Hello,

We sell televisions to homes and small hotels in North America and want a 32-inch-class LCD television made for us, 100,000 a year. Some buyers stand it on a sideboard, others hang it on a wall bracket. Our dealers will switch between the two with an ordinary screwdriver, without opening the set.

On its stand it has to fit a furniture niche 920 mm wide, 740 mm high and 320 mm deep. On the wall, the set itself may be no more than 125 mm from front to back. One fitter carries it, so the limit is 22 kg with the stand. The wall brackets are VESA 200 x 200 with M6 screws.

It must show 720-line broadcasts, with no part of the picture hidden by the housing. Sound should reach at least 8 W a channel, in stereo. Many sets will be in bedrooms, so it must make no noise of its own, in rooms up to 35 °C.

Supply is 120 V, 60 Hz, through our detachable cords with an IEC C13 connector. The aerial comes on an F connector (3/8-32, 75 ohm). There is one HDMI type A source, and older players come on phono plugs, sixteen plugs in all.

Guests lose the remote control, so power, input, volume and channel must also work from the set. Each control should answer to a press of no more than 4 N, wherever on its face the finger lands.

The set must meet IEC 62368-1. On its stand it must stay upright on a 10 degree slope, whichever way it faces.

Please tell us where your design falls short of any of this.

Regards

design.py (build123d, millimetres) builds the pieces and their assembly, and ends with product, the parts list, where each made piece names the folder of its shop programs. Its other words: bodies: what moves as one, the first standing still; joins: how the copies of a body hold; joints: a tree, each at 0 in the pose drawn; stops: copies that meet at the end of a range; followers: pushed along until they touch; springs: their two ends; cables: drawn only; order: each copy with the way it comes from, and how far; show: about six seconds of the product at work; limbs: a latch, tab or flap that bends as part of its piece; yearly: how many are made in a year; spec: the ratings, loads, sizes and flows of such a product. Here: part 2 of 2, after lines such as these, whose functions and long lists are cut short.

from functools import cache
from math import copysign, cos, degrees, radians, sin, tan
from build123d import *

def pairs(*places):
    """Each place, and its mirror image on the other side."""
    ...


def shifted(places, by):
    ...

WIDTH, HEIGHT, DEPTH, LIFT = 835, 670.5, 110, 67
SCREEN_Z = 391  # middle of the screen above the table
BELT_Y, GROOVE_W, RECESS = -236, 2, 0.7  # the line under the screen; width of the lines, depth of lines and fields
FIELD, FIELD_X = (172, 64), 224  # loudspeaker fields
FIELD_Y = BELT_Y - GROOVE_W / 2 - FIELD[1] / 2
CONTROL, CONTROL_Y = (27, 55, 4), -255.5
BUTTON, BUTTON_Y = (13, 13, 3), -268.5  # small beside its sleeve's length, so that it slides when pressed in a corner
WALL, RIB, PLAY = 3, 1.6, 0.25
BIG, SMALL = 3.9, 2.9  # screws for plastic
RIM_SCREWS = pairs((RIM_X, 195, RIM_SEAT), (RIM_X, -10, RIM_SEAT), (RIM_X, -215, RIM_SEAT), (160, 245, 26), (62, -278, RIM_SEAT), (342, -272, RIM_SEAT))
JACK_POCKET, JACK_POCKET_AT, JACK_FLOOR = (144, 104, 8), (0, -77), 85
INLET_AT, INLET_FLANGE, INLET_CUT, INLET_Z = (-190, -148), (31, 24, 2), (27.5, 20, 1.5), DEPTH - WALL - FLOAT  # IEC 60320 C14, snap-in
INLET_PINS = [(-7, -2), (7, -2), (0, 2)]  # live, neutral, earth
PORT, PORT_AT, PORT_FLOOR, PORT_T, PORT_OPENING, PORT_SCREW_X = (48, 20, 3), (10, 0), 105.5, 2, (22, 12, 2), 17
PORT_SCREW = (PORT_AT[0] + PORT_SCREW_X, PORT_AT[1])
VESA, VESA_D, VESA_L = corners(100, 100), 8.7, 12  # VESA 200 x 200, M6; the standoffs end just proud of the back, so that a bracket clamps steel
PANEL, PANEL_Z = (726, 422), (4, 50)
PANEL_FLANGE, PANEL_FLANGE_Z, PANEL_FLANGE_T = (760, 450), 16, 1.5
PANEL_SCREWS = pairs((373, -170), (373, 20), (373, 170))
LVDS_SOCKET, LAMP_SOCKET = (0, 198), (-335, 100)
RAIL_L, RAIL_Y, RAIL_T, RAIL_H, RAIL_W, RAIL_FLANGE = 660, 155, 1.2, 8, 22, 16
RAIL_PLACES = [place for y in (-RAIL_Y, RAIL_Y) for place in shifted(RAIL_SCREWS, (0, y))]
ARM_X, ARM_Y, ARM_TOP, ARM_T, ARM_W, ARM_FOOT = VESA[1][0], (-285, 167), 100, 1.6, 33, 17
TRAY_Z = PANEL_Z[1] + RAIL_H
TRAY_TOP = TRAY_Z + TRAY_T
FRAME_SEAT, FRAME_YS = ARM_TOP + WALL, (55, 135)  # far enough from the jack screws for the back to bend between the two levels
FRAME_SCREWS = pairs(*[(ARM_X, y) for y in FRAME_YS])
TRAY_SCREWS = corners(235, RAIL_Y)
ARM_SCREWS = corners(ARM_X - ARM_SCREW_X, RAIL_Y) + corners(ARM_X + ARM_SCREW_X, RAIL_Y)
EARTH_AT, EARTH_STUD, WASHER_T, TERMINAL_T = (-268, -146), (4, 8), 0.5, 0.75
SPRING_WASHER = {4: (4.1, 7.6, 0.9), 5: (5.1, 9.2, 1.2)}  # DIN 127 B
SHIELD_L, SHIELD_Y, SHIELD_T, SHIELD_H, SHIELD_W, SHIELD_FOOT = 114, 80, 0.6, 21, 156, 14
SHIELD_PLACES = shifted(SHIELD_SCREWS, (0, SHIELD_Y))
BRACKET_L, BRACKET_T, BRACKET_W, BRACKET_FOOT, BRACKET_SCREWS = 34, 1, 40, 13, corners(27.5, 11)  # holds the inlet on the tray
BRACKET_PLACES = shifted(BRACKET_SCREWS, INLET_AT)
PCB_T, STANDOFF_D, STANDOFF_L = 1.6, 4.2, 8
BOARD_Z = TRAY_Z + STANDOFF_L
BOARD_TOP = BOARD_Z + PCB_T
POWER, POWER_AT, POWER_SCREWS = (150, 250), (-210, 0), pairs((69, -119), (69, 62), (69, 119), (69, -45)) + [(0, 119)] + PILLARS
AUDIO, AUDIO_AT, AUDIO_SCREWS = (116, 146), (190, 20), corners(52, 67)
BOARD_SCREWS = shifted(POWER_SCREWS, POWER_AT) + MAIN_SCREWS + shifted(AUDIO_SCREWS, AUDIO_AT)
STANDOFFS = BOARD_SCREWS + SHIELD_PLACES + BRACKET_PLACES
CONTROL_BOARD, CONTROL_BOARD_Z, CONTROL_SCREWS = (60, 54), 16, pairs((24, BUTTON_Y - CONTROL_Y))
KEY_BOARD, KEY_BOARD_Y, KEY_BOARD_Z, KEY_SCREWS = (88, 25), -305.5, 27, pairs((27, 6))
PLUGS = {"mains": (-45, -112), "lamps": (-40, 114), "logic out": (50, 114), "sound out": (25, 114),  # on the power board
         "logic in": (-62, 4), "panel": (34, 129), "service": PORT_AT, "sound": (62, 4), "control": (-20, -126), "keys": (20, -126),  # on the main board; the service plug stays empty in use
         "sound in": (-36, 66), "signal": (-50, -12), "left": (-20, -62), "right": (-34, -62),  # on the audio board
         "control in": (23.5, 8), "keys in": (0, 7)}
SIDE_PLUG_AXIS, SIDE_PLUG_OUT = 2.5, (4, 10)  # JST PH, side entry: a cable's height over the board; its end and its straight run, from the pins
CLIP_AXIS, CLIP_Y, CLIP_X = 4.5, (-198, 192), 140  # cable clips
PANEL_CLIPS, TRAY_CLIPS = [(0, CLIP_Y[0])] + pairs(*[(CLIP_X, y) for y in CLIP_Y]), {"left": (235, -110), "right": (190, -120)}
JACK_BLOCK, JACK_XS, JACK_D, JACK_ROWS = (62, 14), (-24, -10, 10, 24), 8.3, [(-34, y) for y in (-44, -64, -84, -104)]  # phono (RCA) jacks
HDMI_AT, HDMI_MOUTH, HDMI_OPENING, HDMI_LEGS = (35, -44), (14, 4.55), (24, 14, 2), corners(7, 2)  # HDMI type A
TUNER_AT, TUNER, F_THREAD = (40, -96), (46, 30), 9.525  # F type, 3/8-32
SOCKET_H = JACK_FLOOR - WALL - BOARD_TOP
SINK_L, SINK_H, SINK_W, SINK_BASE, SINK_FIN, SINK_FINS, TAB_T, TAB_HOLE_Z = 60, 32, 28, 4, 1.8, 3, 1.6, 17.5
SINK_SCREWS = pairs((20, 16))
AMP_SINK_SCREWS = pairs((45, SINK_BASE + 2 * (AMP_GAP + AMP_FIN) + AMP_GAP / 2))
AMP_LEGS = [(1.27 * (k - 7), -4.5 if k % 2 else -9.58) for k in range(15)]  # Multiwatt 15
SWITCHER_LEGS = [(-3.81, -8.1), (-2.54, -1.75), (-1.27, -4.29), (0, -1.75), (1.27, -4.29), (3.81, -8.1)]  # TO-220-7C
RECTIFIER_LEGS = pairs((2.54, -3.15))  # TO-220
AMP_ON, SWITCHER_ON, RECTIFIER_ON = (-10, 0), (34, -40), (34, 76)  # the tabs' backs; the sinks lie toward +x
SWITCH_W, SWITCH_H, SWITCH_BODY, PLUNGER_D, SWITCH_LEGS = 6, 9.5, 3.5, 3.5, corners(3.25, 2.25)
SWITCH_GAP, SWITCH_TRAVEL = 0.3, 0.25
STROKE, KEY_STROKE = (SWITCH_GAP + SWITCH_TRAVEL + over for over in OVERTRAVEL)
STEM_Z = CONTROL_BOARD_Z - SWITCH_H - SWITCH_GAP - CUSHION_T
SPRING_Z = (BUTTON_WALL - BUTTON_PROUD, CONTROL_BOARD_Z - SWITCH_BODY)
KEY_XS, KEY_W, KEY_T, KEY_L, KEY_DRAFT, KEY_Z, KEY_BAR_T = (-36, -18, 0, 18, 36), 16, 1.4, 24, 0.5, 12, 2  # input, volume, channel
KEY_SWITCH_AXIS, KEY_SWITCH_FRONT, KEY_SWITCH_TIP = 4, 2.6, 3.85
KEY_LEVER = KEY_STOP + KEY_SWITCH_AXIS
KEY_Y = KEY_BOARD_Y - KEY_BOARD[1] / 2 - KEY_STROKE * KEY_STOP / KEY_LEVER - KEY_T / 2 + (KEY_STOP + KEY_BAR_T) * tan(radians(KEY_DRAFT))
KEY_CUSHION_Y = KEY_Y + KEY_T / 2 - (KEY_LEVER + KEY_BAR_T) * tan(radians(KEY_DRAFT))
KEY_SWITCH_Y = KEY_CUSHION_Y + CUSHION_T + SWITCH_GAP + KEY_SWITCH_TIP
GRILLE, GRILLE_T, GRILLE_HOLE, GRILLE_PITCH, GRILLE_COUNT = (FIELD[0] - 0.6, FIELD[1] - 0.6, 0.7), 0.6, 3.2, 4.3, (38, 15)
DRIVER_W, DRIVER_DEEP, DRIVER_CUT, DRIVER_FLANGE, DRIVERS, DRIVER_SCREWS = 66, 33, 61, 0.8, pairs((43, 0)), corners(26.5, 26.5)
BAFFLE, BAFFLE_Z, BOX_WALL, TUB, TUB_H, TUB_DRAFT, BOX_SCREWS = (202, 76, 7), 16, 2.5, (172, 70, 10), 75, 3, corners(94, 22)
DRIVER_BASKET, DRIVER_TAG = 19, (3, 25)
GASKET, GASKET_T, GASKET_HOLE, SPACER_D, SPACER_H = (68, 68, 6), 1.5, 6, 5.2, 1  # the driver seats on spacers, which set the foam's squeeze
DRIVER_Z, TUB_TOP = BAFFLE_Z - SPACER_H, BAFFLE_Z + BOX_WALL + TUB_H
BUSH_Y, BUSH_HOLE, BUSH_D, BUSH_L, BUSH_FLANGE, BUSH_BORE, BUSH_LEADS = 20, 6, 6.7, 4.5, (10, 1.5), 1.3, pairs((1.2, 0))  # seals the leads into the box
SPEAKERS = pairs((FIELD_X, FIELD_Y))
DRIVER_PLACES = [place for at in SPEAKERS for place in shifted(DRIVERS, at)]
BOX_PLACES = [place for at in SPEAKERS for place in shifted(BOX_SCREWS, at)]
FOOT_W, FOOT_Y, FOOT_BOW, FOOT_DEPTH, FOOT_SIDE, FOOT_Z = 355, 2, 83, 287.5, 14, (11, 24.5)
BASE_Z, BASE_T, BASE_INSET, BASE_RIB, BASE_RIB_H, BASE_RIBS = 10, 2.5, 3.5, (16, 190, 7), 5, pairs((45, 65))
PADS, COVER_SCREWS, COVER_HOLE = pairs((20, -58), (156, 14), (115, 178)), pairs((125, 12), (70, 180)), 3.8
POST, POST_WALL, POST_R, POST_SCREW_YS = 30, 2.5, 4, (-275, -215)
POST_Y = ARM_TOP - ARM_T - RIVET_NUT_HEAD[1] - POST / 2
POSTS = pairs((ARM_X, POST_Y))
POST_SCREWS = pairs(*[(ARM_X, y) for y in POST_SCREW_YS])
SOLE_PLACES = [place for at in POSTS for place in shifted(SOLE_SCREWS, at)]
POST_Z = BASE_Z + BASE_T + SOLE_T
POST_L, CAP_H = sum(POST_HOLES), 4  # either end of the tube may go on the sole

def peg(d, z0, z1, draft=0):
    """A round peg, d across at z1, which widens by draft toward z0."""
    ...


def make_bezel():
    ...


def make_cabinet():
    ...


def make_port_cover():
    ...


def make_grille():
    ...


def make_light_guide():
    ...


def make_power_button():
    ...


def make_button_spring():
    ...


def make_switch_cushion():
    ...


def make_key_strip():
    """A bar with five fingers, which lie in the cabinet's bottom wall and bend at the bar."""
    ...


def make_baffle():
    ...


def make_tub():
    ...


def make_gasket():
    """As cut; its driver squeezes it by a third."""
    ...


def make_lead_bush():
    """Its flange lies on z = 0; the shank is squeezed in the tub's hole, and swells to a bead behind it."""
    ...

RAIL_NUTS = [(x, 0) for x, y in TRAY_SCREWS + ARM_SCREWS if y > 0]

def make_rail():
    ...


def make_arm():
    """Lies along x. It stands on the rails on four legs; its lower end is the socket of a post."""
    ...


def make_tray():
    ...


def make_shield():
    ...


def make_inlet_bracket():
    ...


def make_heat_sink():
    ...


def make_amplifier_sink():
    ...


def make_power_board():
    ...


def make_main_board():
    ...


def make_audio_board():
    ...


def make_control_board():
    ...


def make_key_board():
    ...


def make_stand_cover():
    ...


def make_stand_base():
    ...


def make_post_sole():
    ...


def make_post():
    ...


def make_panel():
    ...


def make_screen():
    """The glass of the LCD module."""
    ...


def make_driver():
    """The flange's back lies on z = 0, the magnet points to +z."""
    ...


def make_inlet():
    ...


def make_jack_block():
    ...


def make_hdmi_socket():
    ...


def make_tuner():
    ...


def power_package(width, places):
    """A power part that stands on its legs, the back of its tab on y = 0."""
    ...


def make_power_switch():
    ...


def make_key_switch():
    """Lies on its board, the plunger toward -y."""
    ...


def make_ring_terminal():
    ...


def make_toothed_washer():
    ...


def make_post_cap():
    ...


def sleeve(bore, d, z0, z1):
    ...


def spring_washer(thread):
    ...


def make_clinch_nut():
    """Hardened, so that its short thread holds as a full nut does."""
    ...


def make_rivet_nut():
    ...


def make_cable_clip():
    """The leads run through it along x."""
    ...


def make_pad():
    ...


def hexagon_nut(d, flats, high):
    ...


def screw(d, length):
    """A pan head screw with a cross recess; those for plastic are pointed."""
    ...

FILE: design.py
def washer_screw(d, length, washer, t):
    """A screw with its captive washers, which are t thick in all; they are one body"""
    return Pos(0, 0, t) * screw(d, length) + peg(washer, 0, t)


JACK_SCREW, FRAME_SCREW, POST_SCREW = (SMALL, 13, 10, 0.8), (4, 10, 12, 1), (5, 16, 10, 2.2)

SET = Location(Plane((0, 0, SCREEN_Z), x_dir=(-1, 0, 0), z_dir=(0, 1, 0)))
OVER = Rot(0, 180, 0)


def at(x, y, z):
    """A point of the set, as it stands on the table."""
    return [-x, z, y + SCREEN_Z]


def fitted(piece, places, z, turn=Rot()):
    return [SET * Pos(x, y, z) * turn * piece for x, y in places]


if __name__ == "__main__":
    upright, front = Rot(0, 0, 90), SET * Pos(0, BUTTON_Y, CONTROL_BOARD_Z) * OVER
    sinks = [SET * Pos(*shifted([on], by)[0], BOARD_TOP) * Rot(0, 0, -90) for on, by in ((SWITCHER_ON, POWER_AT), (RECTIFIER_ON, POWER_AT), (AMP_ON, AUDIO_AT))]
    key_switches = [(x, KEY_SWITCH_Y) for x in KEY_XS]
    key_axis, terminal_top = KEY_BOARD_Z + PCB_T + KEY_SWITCH_AXIS, TRAY_TOP + WASHER_T + TERMINAL_T
    sink, post, sole, cap, pad, washer = make_heat_sink(), make_post(), make_post_sole(), make_post_cap(), make_pad(), spring_washer(5)
    assembly = Compound(children=[
        SET * make_bezel(),  # Bezel-1
        *fitted(make_grille(), SPEAKERS, RECESS - GRILLE_T),  # Grille
        SET * Pos(0, CONTROL_Y) * make_light_guide(),  # Light guide-1
        SET * Pos(0, BUTTON_Y) * make_power_button(),  # Power button-1
        SET * Pos(0, BUTTON_Y, STEM_Z) * make_switch_cushion(),  # Button cushion-1
        SET * Pos(0, BUTTON_Y, SPRING_Z[0]) * make_button_spring(),  # Button spring-1
        SET * Pos(0, CONTROL_Y, CONTROL_BOARD_Z + PCB_T) * OVER * make_control_board(),  # Control board-1
        front * make_power_switch(),  # Power switch-1
        front * peg(PLUNGER_D, SWITCH_BODY - 0.8, SWITCH_H),  # Power switch plunger-1
        *fitted(screw(SMALL, 9.5), shifted(CONTROL_SCREWS, (0, CONTROL_Y)), CONTROL_BOARD_Z + PCB_T),  # Control screw
        SET * Pos(0, KEY_Y, KEY_Z) * make_key_strip(),  # Key strip-1
        *fitted(make_switch_cushion(), [(x, KEY_CUSHION_Y) for x in KEY_XS], key_axis, Rot(-90, 0, 0)),  # Key cushion
        SET * Pos(0, KEY_BOARD_Y, KEY_BOARD_Z) * make_key_board(),  # Key board-1
        *fitted(make_key_switch(), key_switches, KEY_BOARD_Z + PCB_T),  # Key switch
        *fitted(peg(PLUNGER_D, KEY_SWITCH_FRONT - 0.8, KEY_SWITCH_TIP), key_switches, key_axis, Rot(90, 0, 0)),  # Key switch plunger
        *fitted(screw(SMALL, 25), shifted(KEY_SCREWS, (0, KEY_BOARD_Y)), KEY_BOARD_Z + PCB_T),  # Key screw
        *fitted(make_baffle(), SPEAKERS, BAFFLE_Z),  # Baffle
        *fitted(make_tub(), SPEAKERS, BAFFLE_Z + BOX_WALL),  # Tub

        *fitted(make_lead_bush(), shifted(SPEAKERS, (0, BUSH_Y)), TUB_TOP),  # Lead bush
        *fitted(make_gasket(), DRIVER_PLACES, BAFFLE_Z - GASKET_T),  # Gasket
        *fitted(make_driver(), DRIVER_PLACES, DRIVER_Z),  # Loudspeaker
        *fitted(screw(SMALL, 9.5), [p for d in DRIVER_PLACES for p in shifted(DRIVER_SCREWS, d)], DRIVER_Z - DRIVER_FLANGE, OVER),  # Driver screw
        *fitted(screw(BIG, 13), BOX_PLACES, BAFFLE_Z + BOX_WALL),  # Box screw
        SET * make_panel(),  # LCD panel-1
        SET * make_screen(),  # Screen-1
        *fitted(screw(BIG, 13), PANEL_SCREWS, PANEL_FLANGE_Z + PANEL_FLANGE_T),  # Panel screw
        *fitted(make_rail(), [(0, -RAIL_Y), (0, RAIL_Y)], PANEL_Z[1]),  # Rail
        *fitted(make_clinch_nut(), [(x, y) for y in (-RAIL_Y, RAIL_Y) for x, _ in RAIL_NUTS], TRAY_Z - RAIL_T, OVER),  # Rail nut
        *fitted(screw(4, 8), RAIL_PLACES, PANEL_Z[1] + RAIL_T),  # Rail screw
        SET * Pos(0, 0, TRAY_Z) * make_tray(),  # Tray-1
        *fitted(sleeve(3, STANDOFF_D, 0, STANDOFF_L), STANDOFFS, TRAY_Z),  # Standoff
        SET * Pos(*EARTH_AT, TRAY_Z) * peg(EARTH_STUD[0], 0, EARTH_STUD[1]),  # Earth stud-1
        *fitted(screw(4, 6), TRAY_SCREWS, TRAY_TOP),  # Tray screw
        SET * Pos(*EARTH_AT, TRAY_TOP) * make_toothed_washer(),  # Toothed washer-1
        SET * Pos(*EARTH_AT, TRAY_TOP + WASHER_T) * make_ring_terminal(),  # Earth terminal-1
        SET * Pos(*EARTH_AT, terminal_top) * spring_washer(4),  # Earth washer-1
        SET * Pos(*EARTH_AT, terminal_top + SPRING_WASHER[4][2]) * hexagon_nut(4, 7, 3.2),  # Earth nut-1
        *fitted(make_cable_clip(), PANEL_CLIPS, PANEL_Z[1]),  # Panel clip
        *fitted(make_cable_clip(), TRAY_CLIPS.values(), TRAY_TOP, upright),  # Tray clip
        SET * Pos(*POWER_AT, BOARD_Z) * make_power_board(),  # Power board-1
        SET * Pos(0, 0, BOARD_Z) * make_main_board(),  # Main board-1
        SET * Pos(*AUDIO_AT, BOARD_Z) * make_audio_board(),  # Audio board-1
        *[place * sink for place in sinks[:2]],  # Heat sink
        sinks[2] * make_amplifier_sink(),  # Amplifier sink-1
        sinks[0] * power_package(10, SWITCHER_LEGS),  # Switcher-1
        sinks[1] * power_package(10, RECTIFIER_LEGS),  # Rectifier-1
        sinks[2] * power_package(20, AMP_LEGS),  # Amplifier-1
        *[place * Pos(0, -TAB_T, TAB_HOLE_Z) * Rot(90, 0, 0) * screw(3, 6) for place in sinks],  # Tab screw
        *[place * Pos(x, y, -PCB_T) * OVER * screw(3, 6) for place, screws in zip(sinks, (SINK_SCREWS, SINK_SCREWS, AMP_SINK_SCREWS)) for x, y in screws],  # Sink screw
        *fitted(make_jack_block(), JACK_ROWS, BOARD_TOP),  # Jack block
        SET * Pos(*HDMI_AT, BOARD_TOP) * make_hdmi_socket(),  # HDMI socket-1
        SET * Pos(*TUNER_AT, BOARD_TOP) * make_tuner(),  # Tuner-1
        *fitted(screw(3, 6), BOARD_SCREWS, BOARD_TOP),  # Board screw
        SET * Pos(0, SHIELD_Y, BOARD_Z) * upright * make_shield(),  # Shield-1
        *fitted(screw(3, 6), SHIELD_PLACES, BOARD_Z + SHIELD_T),  # Shield screw
        SET * Pos(*INLET_AT, BOARD_Z) * upright * make_inlet_bracket(),  # Inlet bracket-1
        SET * Pos(*INLET_AT, INLET_Z) * make_inlet(),  # Mains inlet-1
        *fitted(screw(3, 6), BRACKET_PLACES, BOARD_Z + BRACKET_T),  # Bracket screw
        *fitted(make_arm(), pairs((ARM_X, 0)), TRAY_TOP, upright),  # Arm
        *fitted(sleeve(6, VESA_D, 0, VESA_L), VESA, ARM_TOP - ARM_T),  # Arm standoff
        *fitted(make_clinch_nut(), FRAME_SCREWS, ARM_TOP - ARM_T, OVER),  # Arm nut
        *fitted(screw(4, 8), ARM_SCREWS, TRAY_TOP + ARM_T),  # Arm screw
        SET * make_cabinet(),  # Cabinet-1
        *[SET * Pos(x, y, seat + WALL) * screw(BIG, 16) for x, y, seat in RIM_SCREWS],  # Rim screw
        *fitted(washer_screw(*FRAME_SCREW), FRAME_SCREWS, FRAME_SEAT),  # Frame screw
        *fitted(washer_screw(*JACK_SCREW), JACK_ROWS, JACK_FLOOR),  # Jack screw
        SET * Pos(*TUNER_AT, JACK_FLOOR) * (hexagon_nut(F_THREAD, 12.7, 3.2) + sleeve(F_THREAD, 17, 0, 0.8)),  # Aerial nut-1
        SET * Pos(*PORT_AT, PORT_FLOOR) * make_port_cover(),  # Port cover-1
        SET * Pos(*PORT_SCREW, PORT_FLOOR + PORT_T) * screw(SMALL, 9.5),  # Port screw-1
        Pos(0, 0, BASE_Z) * make_stand_base(),  # Stand base-1
        *[Pos(x, y, BASE_Z) * pad for x, y in PADS],  # Foot pad
        *[Pos(x, y, BASE_Z + BASE_T) * sole for x, y in POSTS],  # Post sole
        *[Pos(x, y, POST_Z) * post for x, y in POSTS],  # Post
        *[Pos(x, y, POST_Z + POST_L) * cap for x, y in POSTS],  # Post cap
        *fitted(make_rivet_nut(), POST_SCREWS, POST_Y + POST / 2),  # Post nut
        *[Pos(x, y, BASE_Z) * OVER * washer for x, y in SOLE_PLACES],  # Sole washer
        *[Pos(x, y, BASE_Z - SPRING_WASHER[5][2]) * OVER * screw(5, 10) for x, y in SOLE_PLACES],  # Sole screw
        Pos() * make_stand_cover(),  # Stand cover-1
        *[Pos(x, y, BASE_Z) * OVER * screw(SMALL, 9.5) for x, y in COVER_SCREWS],  # Cover screw
        *fitted(washer_screw(*POST_SCREW), POST_SCREWS, ARM_TOP),  # Post screw
    ])


def copies(name, last, first=1):
    return [f"{name}-{k}" for k in range(first, last + 1)]


def made(name, material, finish):
    return {name: {"folder": name.lower().replace(" ", "_"), "material": material, "finish": finish}}


def bought(name, unit, material, finish, grams, **more):
    return {name: {"bought": unit, "material": material, "finish": finish, "grams": grams, **more}}


def step(names, way=(0, 1, 0), travel=120):
    return {"put": names if isinstance(names, list) else [names], "from": way, "travel": travel}


def thread(d, pitch, start, end, male=False):
    return {"male": male, "d": d, "pitch": pitch, "from": start, "to": end}


def shank(size, pitch):
    """The thread of a screw with captive washers."""
    d, length, _, t = size
    return [thread(d, pitch, (0, 0, 0), (0, 0, t - length), True)]


def wire(d, colour, *points):
    """A lead through points of the set."""
    spots = [Vector(at(*point)) for point in points]
    ways = [(spots[min(k + 1, len(spots) - 1)] - spots[max(k - 1, 0)]).normalized() for k in range(len(spots))]
    return {"d": d, "finish": f"{colour} plastic", "through": [["frame", tuple(spot), tuple(way)] for spot, way in zip(spots, ways)]}


def plug(name, on=(0, 0), dx=0, z=BOARD_TOP):
    """A lead's first two points, as it rises out of a plug on a board."""
    x, y = shifted([PLUGS[name]], on)[0]
    return [(x + dx, y, z + rise) for rise in (4, 11)]


def lead(d, colour, start, via, end):
    return wire(d, colour, *start, *via, *end[::-1])


def inlet_tab(k):
    x, y = shifted(INLET_PINS, INLET_AT)[k]
    return [(x, y, INLET_Z - 23), (x, y, INLET_Z - 33)]


def panel_clip(x, y, way):
    """A lead's points through a clip on the panel, going along +x or -x."""
    return [(x + way * step, y, PANEL_Z[1] + CLIP_AXIS) for step in (-7, 7)]


def tray_clip(name, way):
    x, y = TRAY_CLIPS[name]
    return [(x, y + way * step, TRAY_TOP + CLIP_AXIS) for step in (-7, 7)]


def beside(points, by):
    return [(x + by, y + by, z) for x, y, z in points]


def multicore(*stations):
    """A cable through points of the set, each with the way it runs there."""
    return {"d": 3.5, "finish": "grey plastic", "through": [["frame", at(*spot), (-x, z, y)] for spot, (x, y, z) in stations]}


def sound_cable():
    """Screened; it runs flat from plug to plug, with a bow for slack."""
    (x0, y0), (x1, y1), z = PLUGS["sound"], shifted([PLUGS["signal"]], AUDIO_AT)[0], BOARD_TOP + SIDE_PLUG_AXIS
    spots = [*[(x0 + out, y0, z) for out in SIDE_PLUG_OUT], ((x0 + x1) / 2, (y0 + y1) / 2, z + 5), *[(x1 - out, y1, z) for out in SIDE_PLUG_OUT[::-1]]]
    return multicore(*[(spot, (1, 0, 0)) for spot in spots])


def control_cable():
    """It leaves flat under the jack pocket, and two quarter turns of radius r bring it round the panel's edge into the control board."""
    (x0, y0), z0 = PLUGS["control"], BOARD_TOP + SIDE_PLUG_AXIS
    x1, y1, z1 = -PLUGS["control in"][0], CONTROL_Y + PLUGS["control in"][1], CONTROL_BOARD_Z - SIDE_PLUG_AXIS
    r = (z0 - z1) / 2
    x = x1 - SIDE_PLUG_OUT[1] - r
    return multicore(*[((x0, y0 - out, z0), (0, -1, 0)) for out in SIDE_PLUG_OUT], ((x, y1 + r, z0), (0, -1, 0)), ((x, y1, z1 + r), (0, 0, -1)),
                     *[((x1 - out, y1, z1), (1, 0, 0)) for out in SIDE_PLUG_OUT[::-1]])


def speaker_leads(name, x, via):
    """Two leads from the amplifier into a box, and the link that puts its drivers in series."""
    y, z = FIELD_Y + DRIVER_TAG[1], DRIVER_Z + DRIVER_BASKET + 0.5
    inner, outer = DRIVERS[1][0] - DRIVER_TAG[0], DRIVERS[1][0] + DRIVER_TAG[0]
    leads = [lead(1.6, colour, plug(name, AUDIO_AT, dx), beside(via, 0.9 * side) + [(x + dx, FIELD_Y + BUSH_Y, TUB_TOP + rise) for rise in (6, 2, -5, -12)],
                  [(x + side * outer, y, z), (x + side * outer, y + 2, z + 18)]) for (dx, _), side, colour in zip(BUSH_LEADS, (-1, 1), ("red", "black"))]
    return leads + [wire(1.6, "white", (x - inner, y, z), (x, y, z + 6), (x + inner, y, z))]


CABLES = [
    lead(2.6, "black", inlet_tab(0), [(-199, -140, 69), (-204, -127, 76), (-222, -122, 84), (-250, -119, 87)], plug("mains", POWER_AT, -3.96)),
    lead(2.6, "white", inlet_tab(1), [(-187, -138, 69), (-198, -123, 76), (-220, -118, 84), (-243, -114, 85)], plug("mains", POWER_AT, 3.96)),
    lead(2.6, "green", inlet_tab(2), [(-197, -146, 64), (-210, -146, 62)], [(EARTH_AT[0] + dx, EARTH_AT[1], TRAY_TOP + WASHER_T + 1.65) for dx in (15, 32)]),
    *[lead(d, colour, plug("lamps", POWER_AT, dx), [(-280, 112 - dx, 88), (-315, 104 - dx, 78)], [(LAMP_SOCKET[0] + dx, LAMP_SOCKET[1], PANEL_Z[1] + dz) for dz in (4, 14)])
      for d, colour, dx in ((3, "red", 9), (3, "black", -1), (1.4, "white", -9), (1.4, "blue", -11))],  # to the inverter: 24 V, ground, on, dim
    lead(4, "grey", plug("logic out", POWER_AT), [(-146, 117, 86), (-130, 104, 80), (-126, 30, 78), (-100, 8, 79), (-74, 4, 83)], plug("logic in")),
    *[lead(1.6, colour, plug("sound out", POWER_AT, dx), beside([(-178, 160, 76), (-166, 186, 60), *panel_clip(-CLIP_X, CLIP_Y[1], 1), (0, 188, 55), *panel_clip(CLIP_X, CLIP_Y[1], 1), (166, 186, 60), (168, 160, 76), (156, 105, 84)], 0.35 * dx),
           plug("sound in", AUDIO_AT, dx)) for colour, dx in (("red", -2.5), ("black", 2.5))],
    wire(4, "white", (PLUGS["panel"][0], PLUGS["panel"][1] + 3, BOARD_TOP + 2), (32, 155, 69), (12, 186, 66), (*LVDS_SOCKET, PANEL_Z[1] + 4)),
    sound_cable(), control_cable(),
    *[lead(1.4, colour, plug("keys", dx=dx), [(20 + dx, -165, 74), (12 + dx, -250, 56)], plug("keys in", (0, KEY_BOARD_Y), dx, KEY_BOARD_Z + PCB_T))
      for colour, dx in (("white", -1), ("black", 1))],
    *speaker_leads("left", FIELD_X, [(182, -58, 84), (228, -82, 70), *tray_clip("left", -1), (230, -190, 86), (225, -236, 103)]),
    *speaker_leads("right", -FIELD_X, [(164, -60, 84), (186, -92, 70), *tray_clip("right", -1), (182, -172, 65), (166, -194, 57),
                                       *[point for x in (CLIP_X, 0, -CLIP_X) for point in panel_clip(x, CLIP_Y[0], -1)], (-166, -208, 68), (-182, -228, 94), (-210, -245, 103)]),
]
FRONT, ABOVE, BELOW = (0, -1, 0), (0, 0, 1), (0, 0, -1)
SILVER, DARK, ZINC = "#c4c7cc plastic", "#3a3c40 plastic", "zinc steel"
SHEET = "galvanised steel DX51D"
LCD = "LCD module 32 inch, 1366 x 768, LVDS, with cold-cathode backlight and inverter 24 V 110 W, 14-way plug with on and dim"
CLIP = "self-adhesive cable clip 14 x 14, for 6 mm"
TACT, TACT_ANGLED = "tactile switch 6 x 6 x 9.5, through-hole, 1.0 N", "tactile switch 6 x 6, right-angle, through-hole, 1.0 N"
KEYS = range(1, len(KEY_XS) + 1)
KEY_ANGLE = round(degrees(KEY_STROKE / KEY_LEVER), 2)

product = {
    "name": "LCD television, 32 inch",
    "yearly": 100000,
    "pieces": {
        **made("Bezel", "PC-ABS V0", "#c4c7cc paint"), **made("Cabinet", "PC-ABS V0", DARK), **made("Port cover", "ABS V0", DARK),
        **made("Grille", "steel DC01", "#a9adb3 paint"), **made("Light guide", "acrylic", "clear"), **made("Power button", "ABS", SILVER),
        **made("Button spring", "stainless steel 304", "stainless steel"), **made("Key strip", "ABS V0", DARK),
        **{f"{name} cushion": {"folder": "switch_cushion", "material": "rubber CR", "finish": "black rubber"} for name in ("Button", "Key")},
        **made("Baffle", "ABS V0", "black plastic"), **made("Tub", "ABS V0", "black plastic"), **made("Gasket", "foam", "black rubber"), **made("Lead bush", "rubber EPDM", "black rubber"),
        **made("Rail", SHEET, ZINC), **made("Arm", SHEET, ZINC), **made("Tray", SHEET, ZINC), **made("Shield", SHEET, ZINC), **made("Inlet bracket", SHEET, ZINC),
        **made("Heat sink", "aluminium 6063-T6", "black anodised aluminium"),  # the switcher's is live; thermal paste lies under each chip and is left out
        **made("Amplifier sink", "aluminium 6063-T6", "black anodised aluminium"),
        **made("Power board", "FR4", "green"), **made("Main board", "FR4", "green"), **made("Audio board", "FR4", "green"),
        **made("Control board", "FR4", "green"), **made("Key board", "FR4", "green"),
        **made("Stand base", "steel DC01", ZINC), **made("Post sole", "mild steel S235", ZINC), **made("Post", "mild steel S235", ZINC), **made("Stand cover", "ABS", SILVER),
        **bought("LCD panel", LCD, "steel", ZINC, 6200, threads=[thread(4, 0.7, (x, y, PANEL_Z[1]), (x, y, PANEL_Z[1] - 9)) for x, y in RAIL_PLACES]),
        **bought("Screen", LCD, "glass", "#14171c plastic", 1200),  # the glass of the same module
        **bought("Loudspeaker", "television loudspeaker 66 mm, 4 ohm, 5 W", "steel", "black paint", 138),
        **bought("Mains inlet", "IEC appliance inlet C14, 10 A, snap-in, 1 mm panel", "pa6", "black plastic", 11),
        **bought("Jack block", "phono jack block, 4-way, upright, for boards", "pa6", "nickel", 14),
        **bought("HDMI socket", "HDMI socket type A, upright, for boards", "steel", "nickel", 3),
        **bought("Tuner", "television tuner with demodulator 5 V, F socket 75 ohm", "steel", "tin", 35, threads=[thread(F_THREAD, 0.794, (0, 0, SOCKET_H), (0, 0, SOCKET_H + 16), True)]),
        **bought("Aerial nut", "washer nut 3/8-32, hexagon 12.7, flange 17, brass", "brass", "nickel", 2.5, threads=[thread(F_THREAD, 0.794, (0, 0, 0), (0, 0, 3.2))]),

        **bought("Switcher", "off-line switcher TOP261YN, TO-220-7C", "epoxy", "black plastic", 2),
        **bought("Rectifier", "Schottky rectifier 200 V 20 A, TO-220, insulated tab", "epoxy", "black plastic", 2),
        **bought("Amplifier", "stereo amplifier TDA7297, Multiwatt 15", "epoxy", "black plastic", 6),
        **bought("Power switch", TACT, "pa6", "black plastic", 0.25), **bought("Power switch plunger", TACT, "pom", "grey plastic", 0.09),
        **bought("Key switch", TACT_ANGLED, "pa6", "black plastic", 0.4), **bought("Key switch plunger", TACT_ANGLED, "pom", "grey plastic", 0.03),
        **bought("Earth terminal", "earth ring terminal M4, crimped, 1 mm2", "copper, tinned", "tin", 0.6),
        **bought("Toothed washer", "serrated lock washer DIN 6798 A 4.3", "spring steel", ZINC, 0.15),
        **bought("Earth washer", "spring lock washer M4, DIN 127 B, 4.1 x 7.6 x 0.9", ZINC, ZINC, 0.19),
        **bought("Sole washer", "spring lock washer M5, DIN 127 B, 5.1 x 9.2 x 1.2", ZINC, ZINC, 0.36),
        **bought("Post screw", "pan head screw M5 x 16 with captive spring and plain washers, cross recess", ZINC, ZINC, 4.5, threads=shank(POST_SCREW, 0.8)),
        **bought("Frame screw", "pan head screw M4 x 10 with captive washer 12, ISO 10644, cross recess", ZINC, ZINC, 2.6, threads=shank(FRAME_SCREW, 0.7)),
        **bought("Jack screw", "tapping screw 2.9 x 13 with captive washer 10, cross recess", ZINC, ZINC, 1.2, threads=shank(JACK_SCREW, -1.06)),
        **bought("Panel clip", CLIP, "pa6", "white plastic", 0.6), **bought("Tray clip", CLIP, "pa6", "white plastic", 0.6),
        **bought("Post nut", "blind rivet nut M5, flat head, sheet 0.5-3, steel", ZINC, ZINC, 2, threads=[thread(5, 0.8, (0, 0, -6.5), (0, 0, -12))]),
        **bought("Post cap", "tube end plug or cap, plug for tube 30 x 30 x 1-2.5", "polyethylene", "black plastic", 5),
        **bought("Foot pad", "self-adhesive rubber foot 25 x 10, 10 kg", "polyurethane", "black rubber", 4),
        "Standoff": {"bought": "STANDOFF M3x8"}, "Arm standoff": {"bought": "STANDOFF M6x12"}, "Rail nut": {"bought": "CLINCH M4"}, "Arm nut": {"bought": "CLINCH M4"},
        "Earth stud": {"bought": "STUD M4x8"}, "Earth nut": {"bought": "ISO4032 M4"},
        **{f"{name} screw": {"bought": size} for size, names in {
            "TAPPING 2.9x9.5": ("Control", "Driver", "Port", "Cover"), "TAPPING 2.9x25": ("Key",), "TAPPING 3.9x13": ("Box", "Panel"), "TAPPING 3.9x16": ("Rim",),
            "ISO7045 M3x6": ("Tab", "Sink", "Board", "Shield", "Bracket"), "ISO7045 M4x6": ("Tray",), "ISO7045 M4x8": ("Rail", "Arm"), "ISO7045 M5x10": ("Sole",),
        }.items() for name in names},
    },
    "bodies": {"frame": ["Bezel-1"], "button": ["Power button-1", "Button cushion-1"], "plunger": ["Power switch plunger-1"], **{f"key plunger {k}": [f"Key switch plunger-{k}"] for k in KEYS}},
    "joins": [
        *[[name, "Bezel-1", "glue"] for name in copies("Grille", 2)],  # double-sided tape
        ["Button cushion-1", "Power button-1", "glue"], *[[name, "Key strip-1", "glue"] for name in copies("Key cushion", 5)],  # self-adhesive, as are clips and pads
        *[[name, "LCD panel-1", "glue"] for name in copies("Panel clip", 5)], *[[name, "Tray-1", "glue"] for name in copies("Tray clip", 2)],
        *[[f"Tub-{k}", f"Baffle-{k}", "glue"] for k in (1, 2)],  # a bead all round the tongue
        *[[f"Lead bush-{k}", f"Tub-{k}", "press"] for k in (1, 2)],
        *[[f"Post-{k}", f"Post sole-{k}", "weld"] for k in (1, 2)],  # MAG fillet
        *[[f"Post cap-{k}", f"Post-{k}", "press"] for k in (1, 2)],
        *[[name, "Stand base-1", "glue"] for name in copies("Foot pad", len(PADS))],
        *[[name, "Tray-1", "press"] for name in copies("Standoff", len(STANDOFFS)) + ["Earth stud-1"]],  # these and the next two are clinched: the sheet flows into a groove
        *[[name, f"Rail-{k}", "press"] for k in (1, 2) for name in copies("Rail nut", 6 * k, 6 * k - 5)],
        *[[f"Arm {part}-{j}", f"Arm-{k}", "press"] for part in ("standoff", "nut") for k in (1, 2) for j in (k, k + 2)],
        *[[f"Post nut-{j}", f"Post-{3 - k}", "crimp"] for k in (1, 2) for j in (k, k + 2)],  # upset behind the tube's wall
        *[[name, "Main board-1", "solder"] for name in copies("Jack block", 4) + ["HDMI socket-1", "Tuner-1"]],
        *[[f"Key switch-{k}", "Key board-1", "solder"] for k in KEYS],
        ["Power switch-1", "Control board-1", "solder"], ["Switcher-1", "Power board-1", "solder"], ["Rectifier-1", "Power board-1", "solder"], ["Amplifier-1", "Audio board-1", "solder"],
        ["Mains inlet-1", "Inlet bracket-1", "snap"],
    ],
    "joints": [
        {"name": "power", "type": "slide", "on": "frame", "moves": "button", "at": at(0, BUTTON_Y, 0), "axis": [0, 1, 0], "range": [0, STROKE]},
        {"name": "power switch", "type": "slide", "on": "frame", "moves": "plunger", "at": at(0, BUTTON_Y, CONTROL_BOARD_Z - SWITCH_H), "axis": [0, 1, 0], "range": [0, SWITCH_TRAVEL]},
        *[{"name": f"key switch {k}", "type": "slide", "on": "frame", "moves": f"key plunger {k}", "at": at(x, KEY_SWITCH_Y - KEY_SWITCH_TIP, KEY_Z + KEY_BAR_T + KEY_LEVER), "axis": ABOVE, "range": [0, SWITCH_TRAVEL]}
          for k, x in zip(KEYS, KEY_XS)],
    ],
    "limbs": [{"name": f"key {k}", "of": "Key strip-1", "box": [[x - KEY_W / 2 - 0.5, -KEY_T, KEY_BAR_T], [x + KEY_W / 2 + 0.5, KEY_T, KEY_L + 1]], "at": at(x, KEY_Y, KEY_Z + KEY_BAR_T), "axis": [1, 0, 0], "range": [0, KEY_ANGLE], "with": [f"Key cushion-{k}"]}
              for k, x in zip(KEYS, KEY_XS)],
    "stops": [{"joint": "power", "at": 0, "between": ["Power button-1", "Light guide-1"]}, {"joint": "power", "at": STROKE, "between": ["Power button-1", "Control board-1"]},
              *[{"joint": f"key {k}", "at": KEY_ANGLE, "between": [f"key {k}", "Key board-1"]} for k in KEYS]],
    "followers": [{"joint": "power switch", "between": ["Power switch plunger-1", "Button cushion-1"], "toward": -1},
                  *[{"joint": f"key switch {k}", "between": [f"Key switch plunger-{k}", f"Key cushion-{k}"], "toward": -1} for k in KEYS]],
    "springs": [{"copy": "Button spring-1", "from": ["button", at(0, BUTTON_Y, SPRING_Z[0])], "to": ["frame", at(0, BUTTON_Y, SPRING_Z[1])]}],
    "cables": CABLES,
    # The leads have no steps: the loudspeakers' are threaded and soldered before the drivers go in, the inlet's are pushed on before its bracket is fitted, the rest are plugged before the shield
    "order": [
        {"put": ["Bezel-1"]}, step(copies("Grille", 2), FRONT), step("Light guide-1"), step("Power button-1"), step("Button cushion-1"), step("Button spring-1"),
        {"group": "control", "steps": [{"put": ["Control board-1"]}, step(["Power switch-1", "Power switch plunger-1"], FRONT)]},
        step("@control"), step(copies("Control screw", 2)),
        {"group": "strip", "steps": [{"put": ["Key strip-1"]}, step(copies("Key cushion", 5), ABOVE, 30)]}, step("@strip"),
        {"group": "keys", "steps": [{"put": ["Key board-1"]}, *[step([f"Key switch-{k}", f"Key switch plunger-{k}"]) for k in KEYS]]},
        step("@keys"), step(copies("Key screw", 2)),
        *[{"group": f"box {k}", "steps": [{"put": [f"Baffle-{k}"]}, step(f"Tub-{k}"), step(f"Lead bush-{k}"), step(copies("Gasket", 2 * k, 2 * k - 1), FRONT),
                                          step(copies("Loudspeaker", 2 * k, 2 * k - 1), FRONT), step(copies("Driver screw", 8 * k, 8 * k - 7), FRONT)]} for k in (1, 2)],
        step("@box 1"), step("@box 2"), step(copies("Box screw", 8)),
        step(["LCD panel-1", "Screen-1"]), step(copies("Panel screw", 6)),
        *[{"group": f"rail {k}", "steps": [{"put": [f"Rail-{k}"]}, step(copies("Rail nut", 6 * k, 6 * k - 5), FRONT)]} for k in (1, 2)],
        step("@rail 1"), step("@rail 2"), step(copies("Rail screw", 8)),
        {"group": "tray", "steps": [{"put": ["Tray-1"]}, step(copies("Standoff", len(STANDOFFS)) + ["Earth stud-1"], FRONT)]},
        step("@tray"), step(copies("Tray screw", 4)), step("Toothed washer-1"), step("Earth terminal-1"), step("Earth washer-1"), step("Earth nut-1"), step(copies("Panel clip", 5) + copies("Tray clip", 2)),
        *[{"group": f"sink {k}", "steps": [{"put": [sink]}, step(part, (1, 0, 0)), step(f"Tab screw-{k}", (1, 0, 0))]}
          for k, sink, part in ((1, "Heat sink-1", "Switcher-1"), (2, "Heat sink-2", "Rectifier-1"), (3, "Amplifier sink-1", "Amplifier-1"))],
        {"group": "power", "steps": [{"put": ["Power board-1"]}, step("@sink 1"), step("@sink 2"), step(copies("Sink screw", 4), FRONT)]},
        {"group": "audio", "steps": [{"put": ["Audio board-1"]}, step("@sink 3"), step(copies("Sink screw", 6, 5), FRONT)]},
        {"group": "main", "steps": [{"put": ["Main board-1"]}, step(copies("Jack block", 4) + ["HDMI socket-1", "Tuner-1"])]},
        step("@power"), step("@audio"), step("@main"), step(copies("Board screw", len(BOARD_SCREWS))),
        {"group": "inlet", "steps": [{"put": ["Inlet bracket-1"]}, step("Mains inlet-1")]}, step("@inlet"), step(copies("Bracket screw", 4)),
        step("Shield-1"), step(copies("Shield screw", 4)),
        *[{"group": f"arm {k}", "steps": [{"put": [f"Arm-{k}"]}, step([f"Arm {part}-{j}" for part in ("standoff", "nut") for j in (k, k + 2)], FRONT)]} for k in (1, 2)],
        step("@arm 1"), step("@arm 2"), step(copies("Arm screw", 8)),
        step("Cabinet-1"), step(copies("Rim screw", 12) + copies("Frame screw", 4) + copies("Jack screw", 4) + ["Aerial nut-1"]),
        step("Port cover-1"), step("Port screw-1"),
        *[{"group": f"post {k}", "steps": [{"put": [f"Post sole-{k}"]}, step(f"Post-{k}", ABOVE), step([f"Post nut-{j}" for j in (3 - k, 5 - k)])]} for k in (1, 2)],
        {"group": "stand", "steps": [{"put": ["Stand base-1"]}, step("@post 1", ABOVE), step("@post 2", ABOVE), step(copies("Sole washer", 8), BELOW), step(copies("Sole screw", 8), BELOW), step("Stand cover-1", ABOVE, 280),
                                     step(copies("Cover screw", 4) + copies("Foot pad", len(PADS)), BELOW), step(copies("Post cap", 2), ABOVE)]},
        step("@stand", BELOW, 230), step(copies("Post screw", 4)),
    ],
    "show": [{"move": {"power": STROKE}, "seconds": 1}, {"move": {"power": 0}, "seconds": 0.5}, {"light": True, "seconds": 2},
             {"move": {"key 3": KEY_ANGLE}, "seconds": 0.8}, {"move": {"key 3": 0}, "seconds": 0.5}, {"move": {"key 5": KEY_ANGLE}, "seconds": 0.8}, {"move": {"key 5": 0}, "seconds": 0.5}],
    "spec": {"size": [WIDTH, FOOT_DEPTH, HEIGHT], "grams": 19700, "volts": 120, "watts": 155, "mates": [["Cabinet-1", "VESA 200"]]},
}
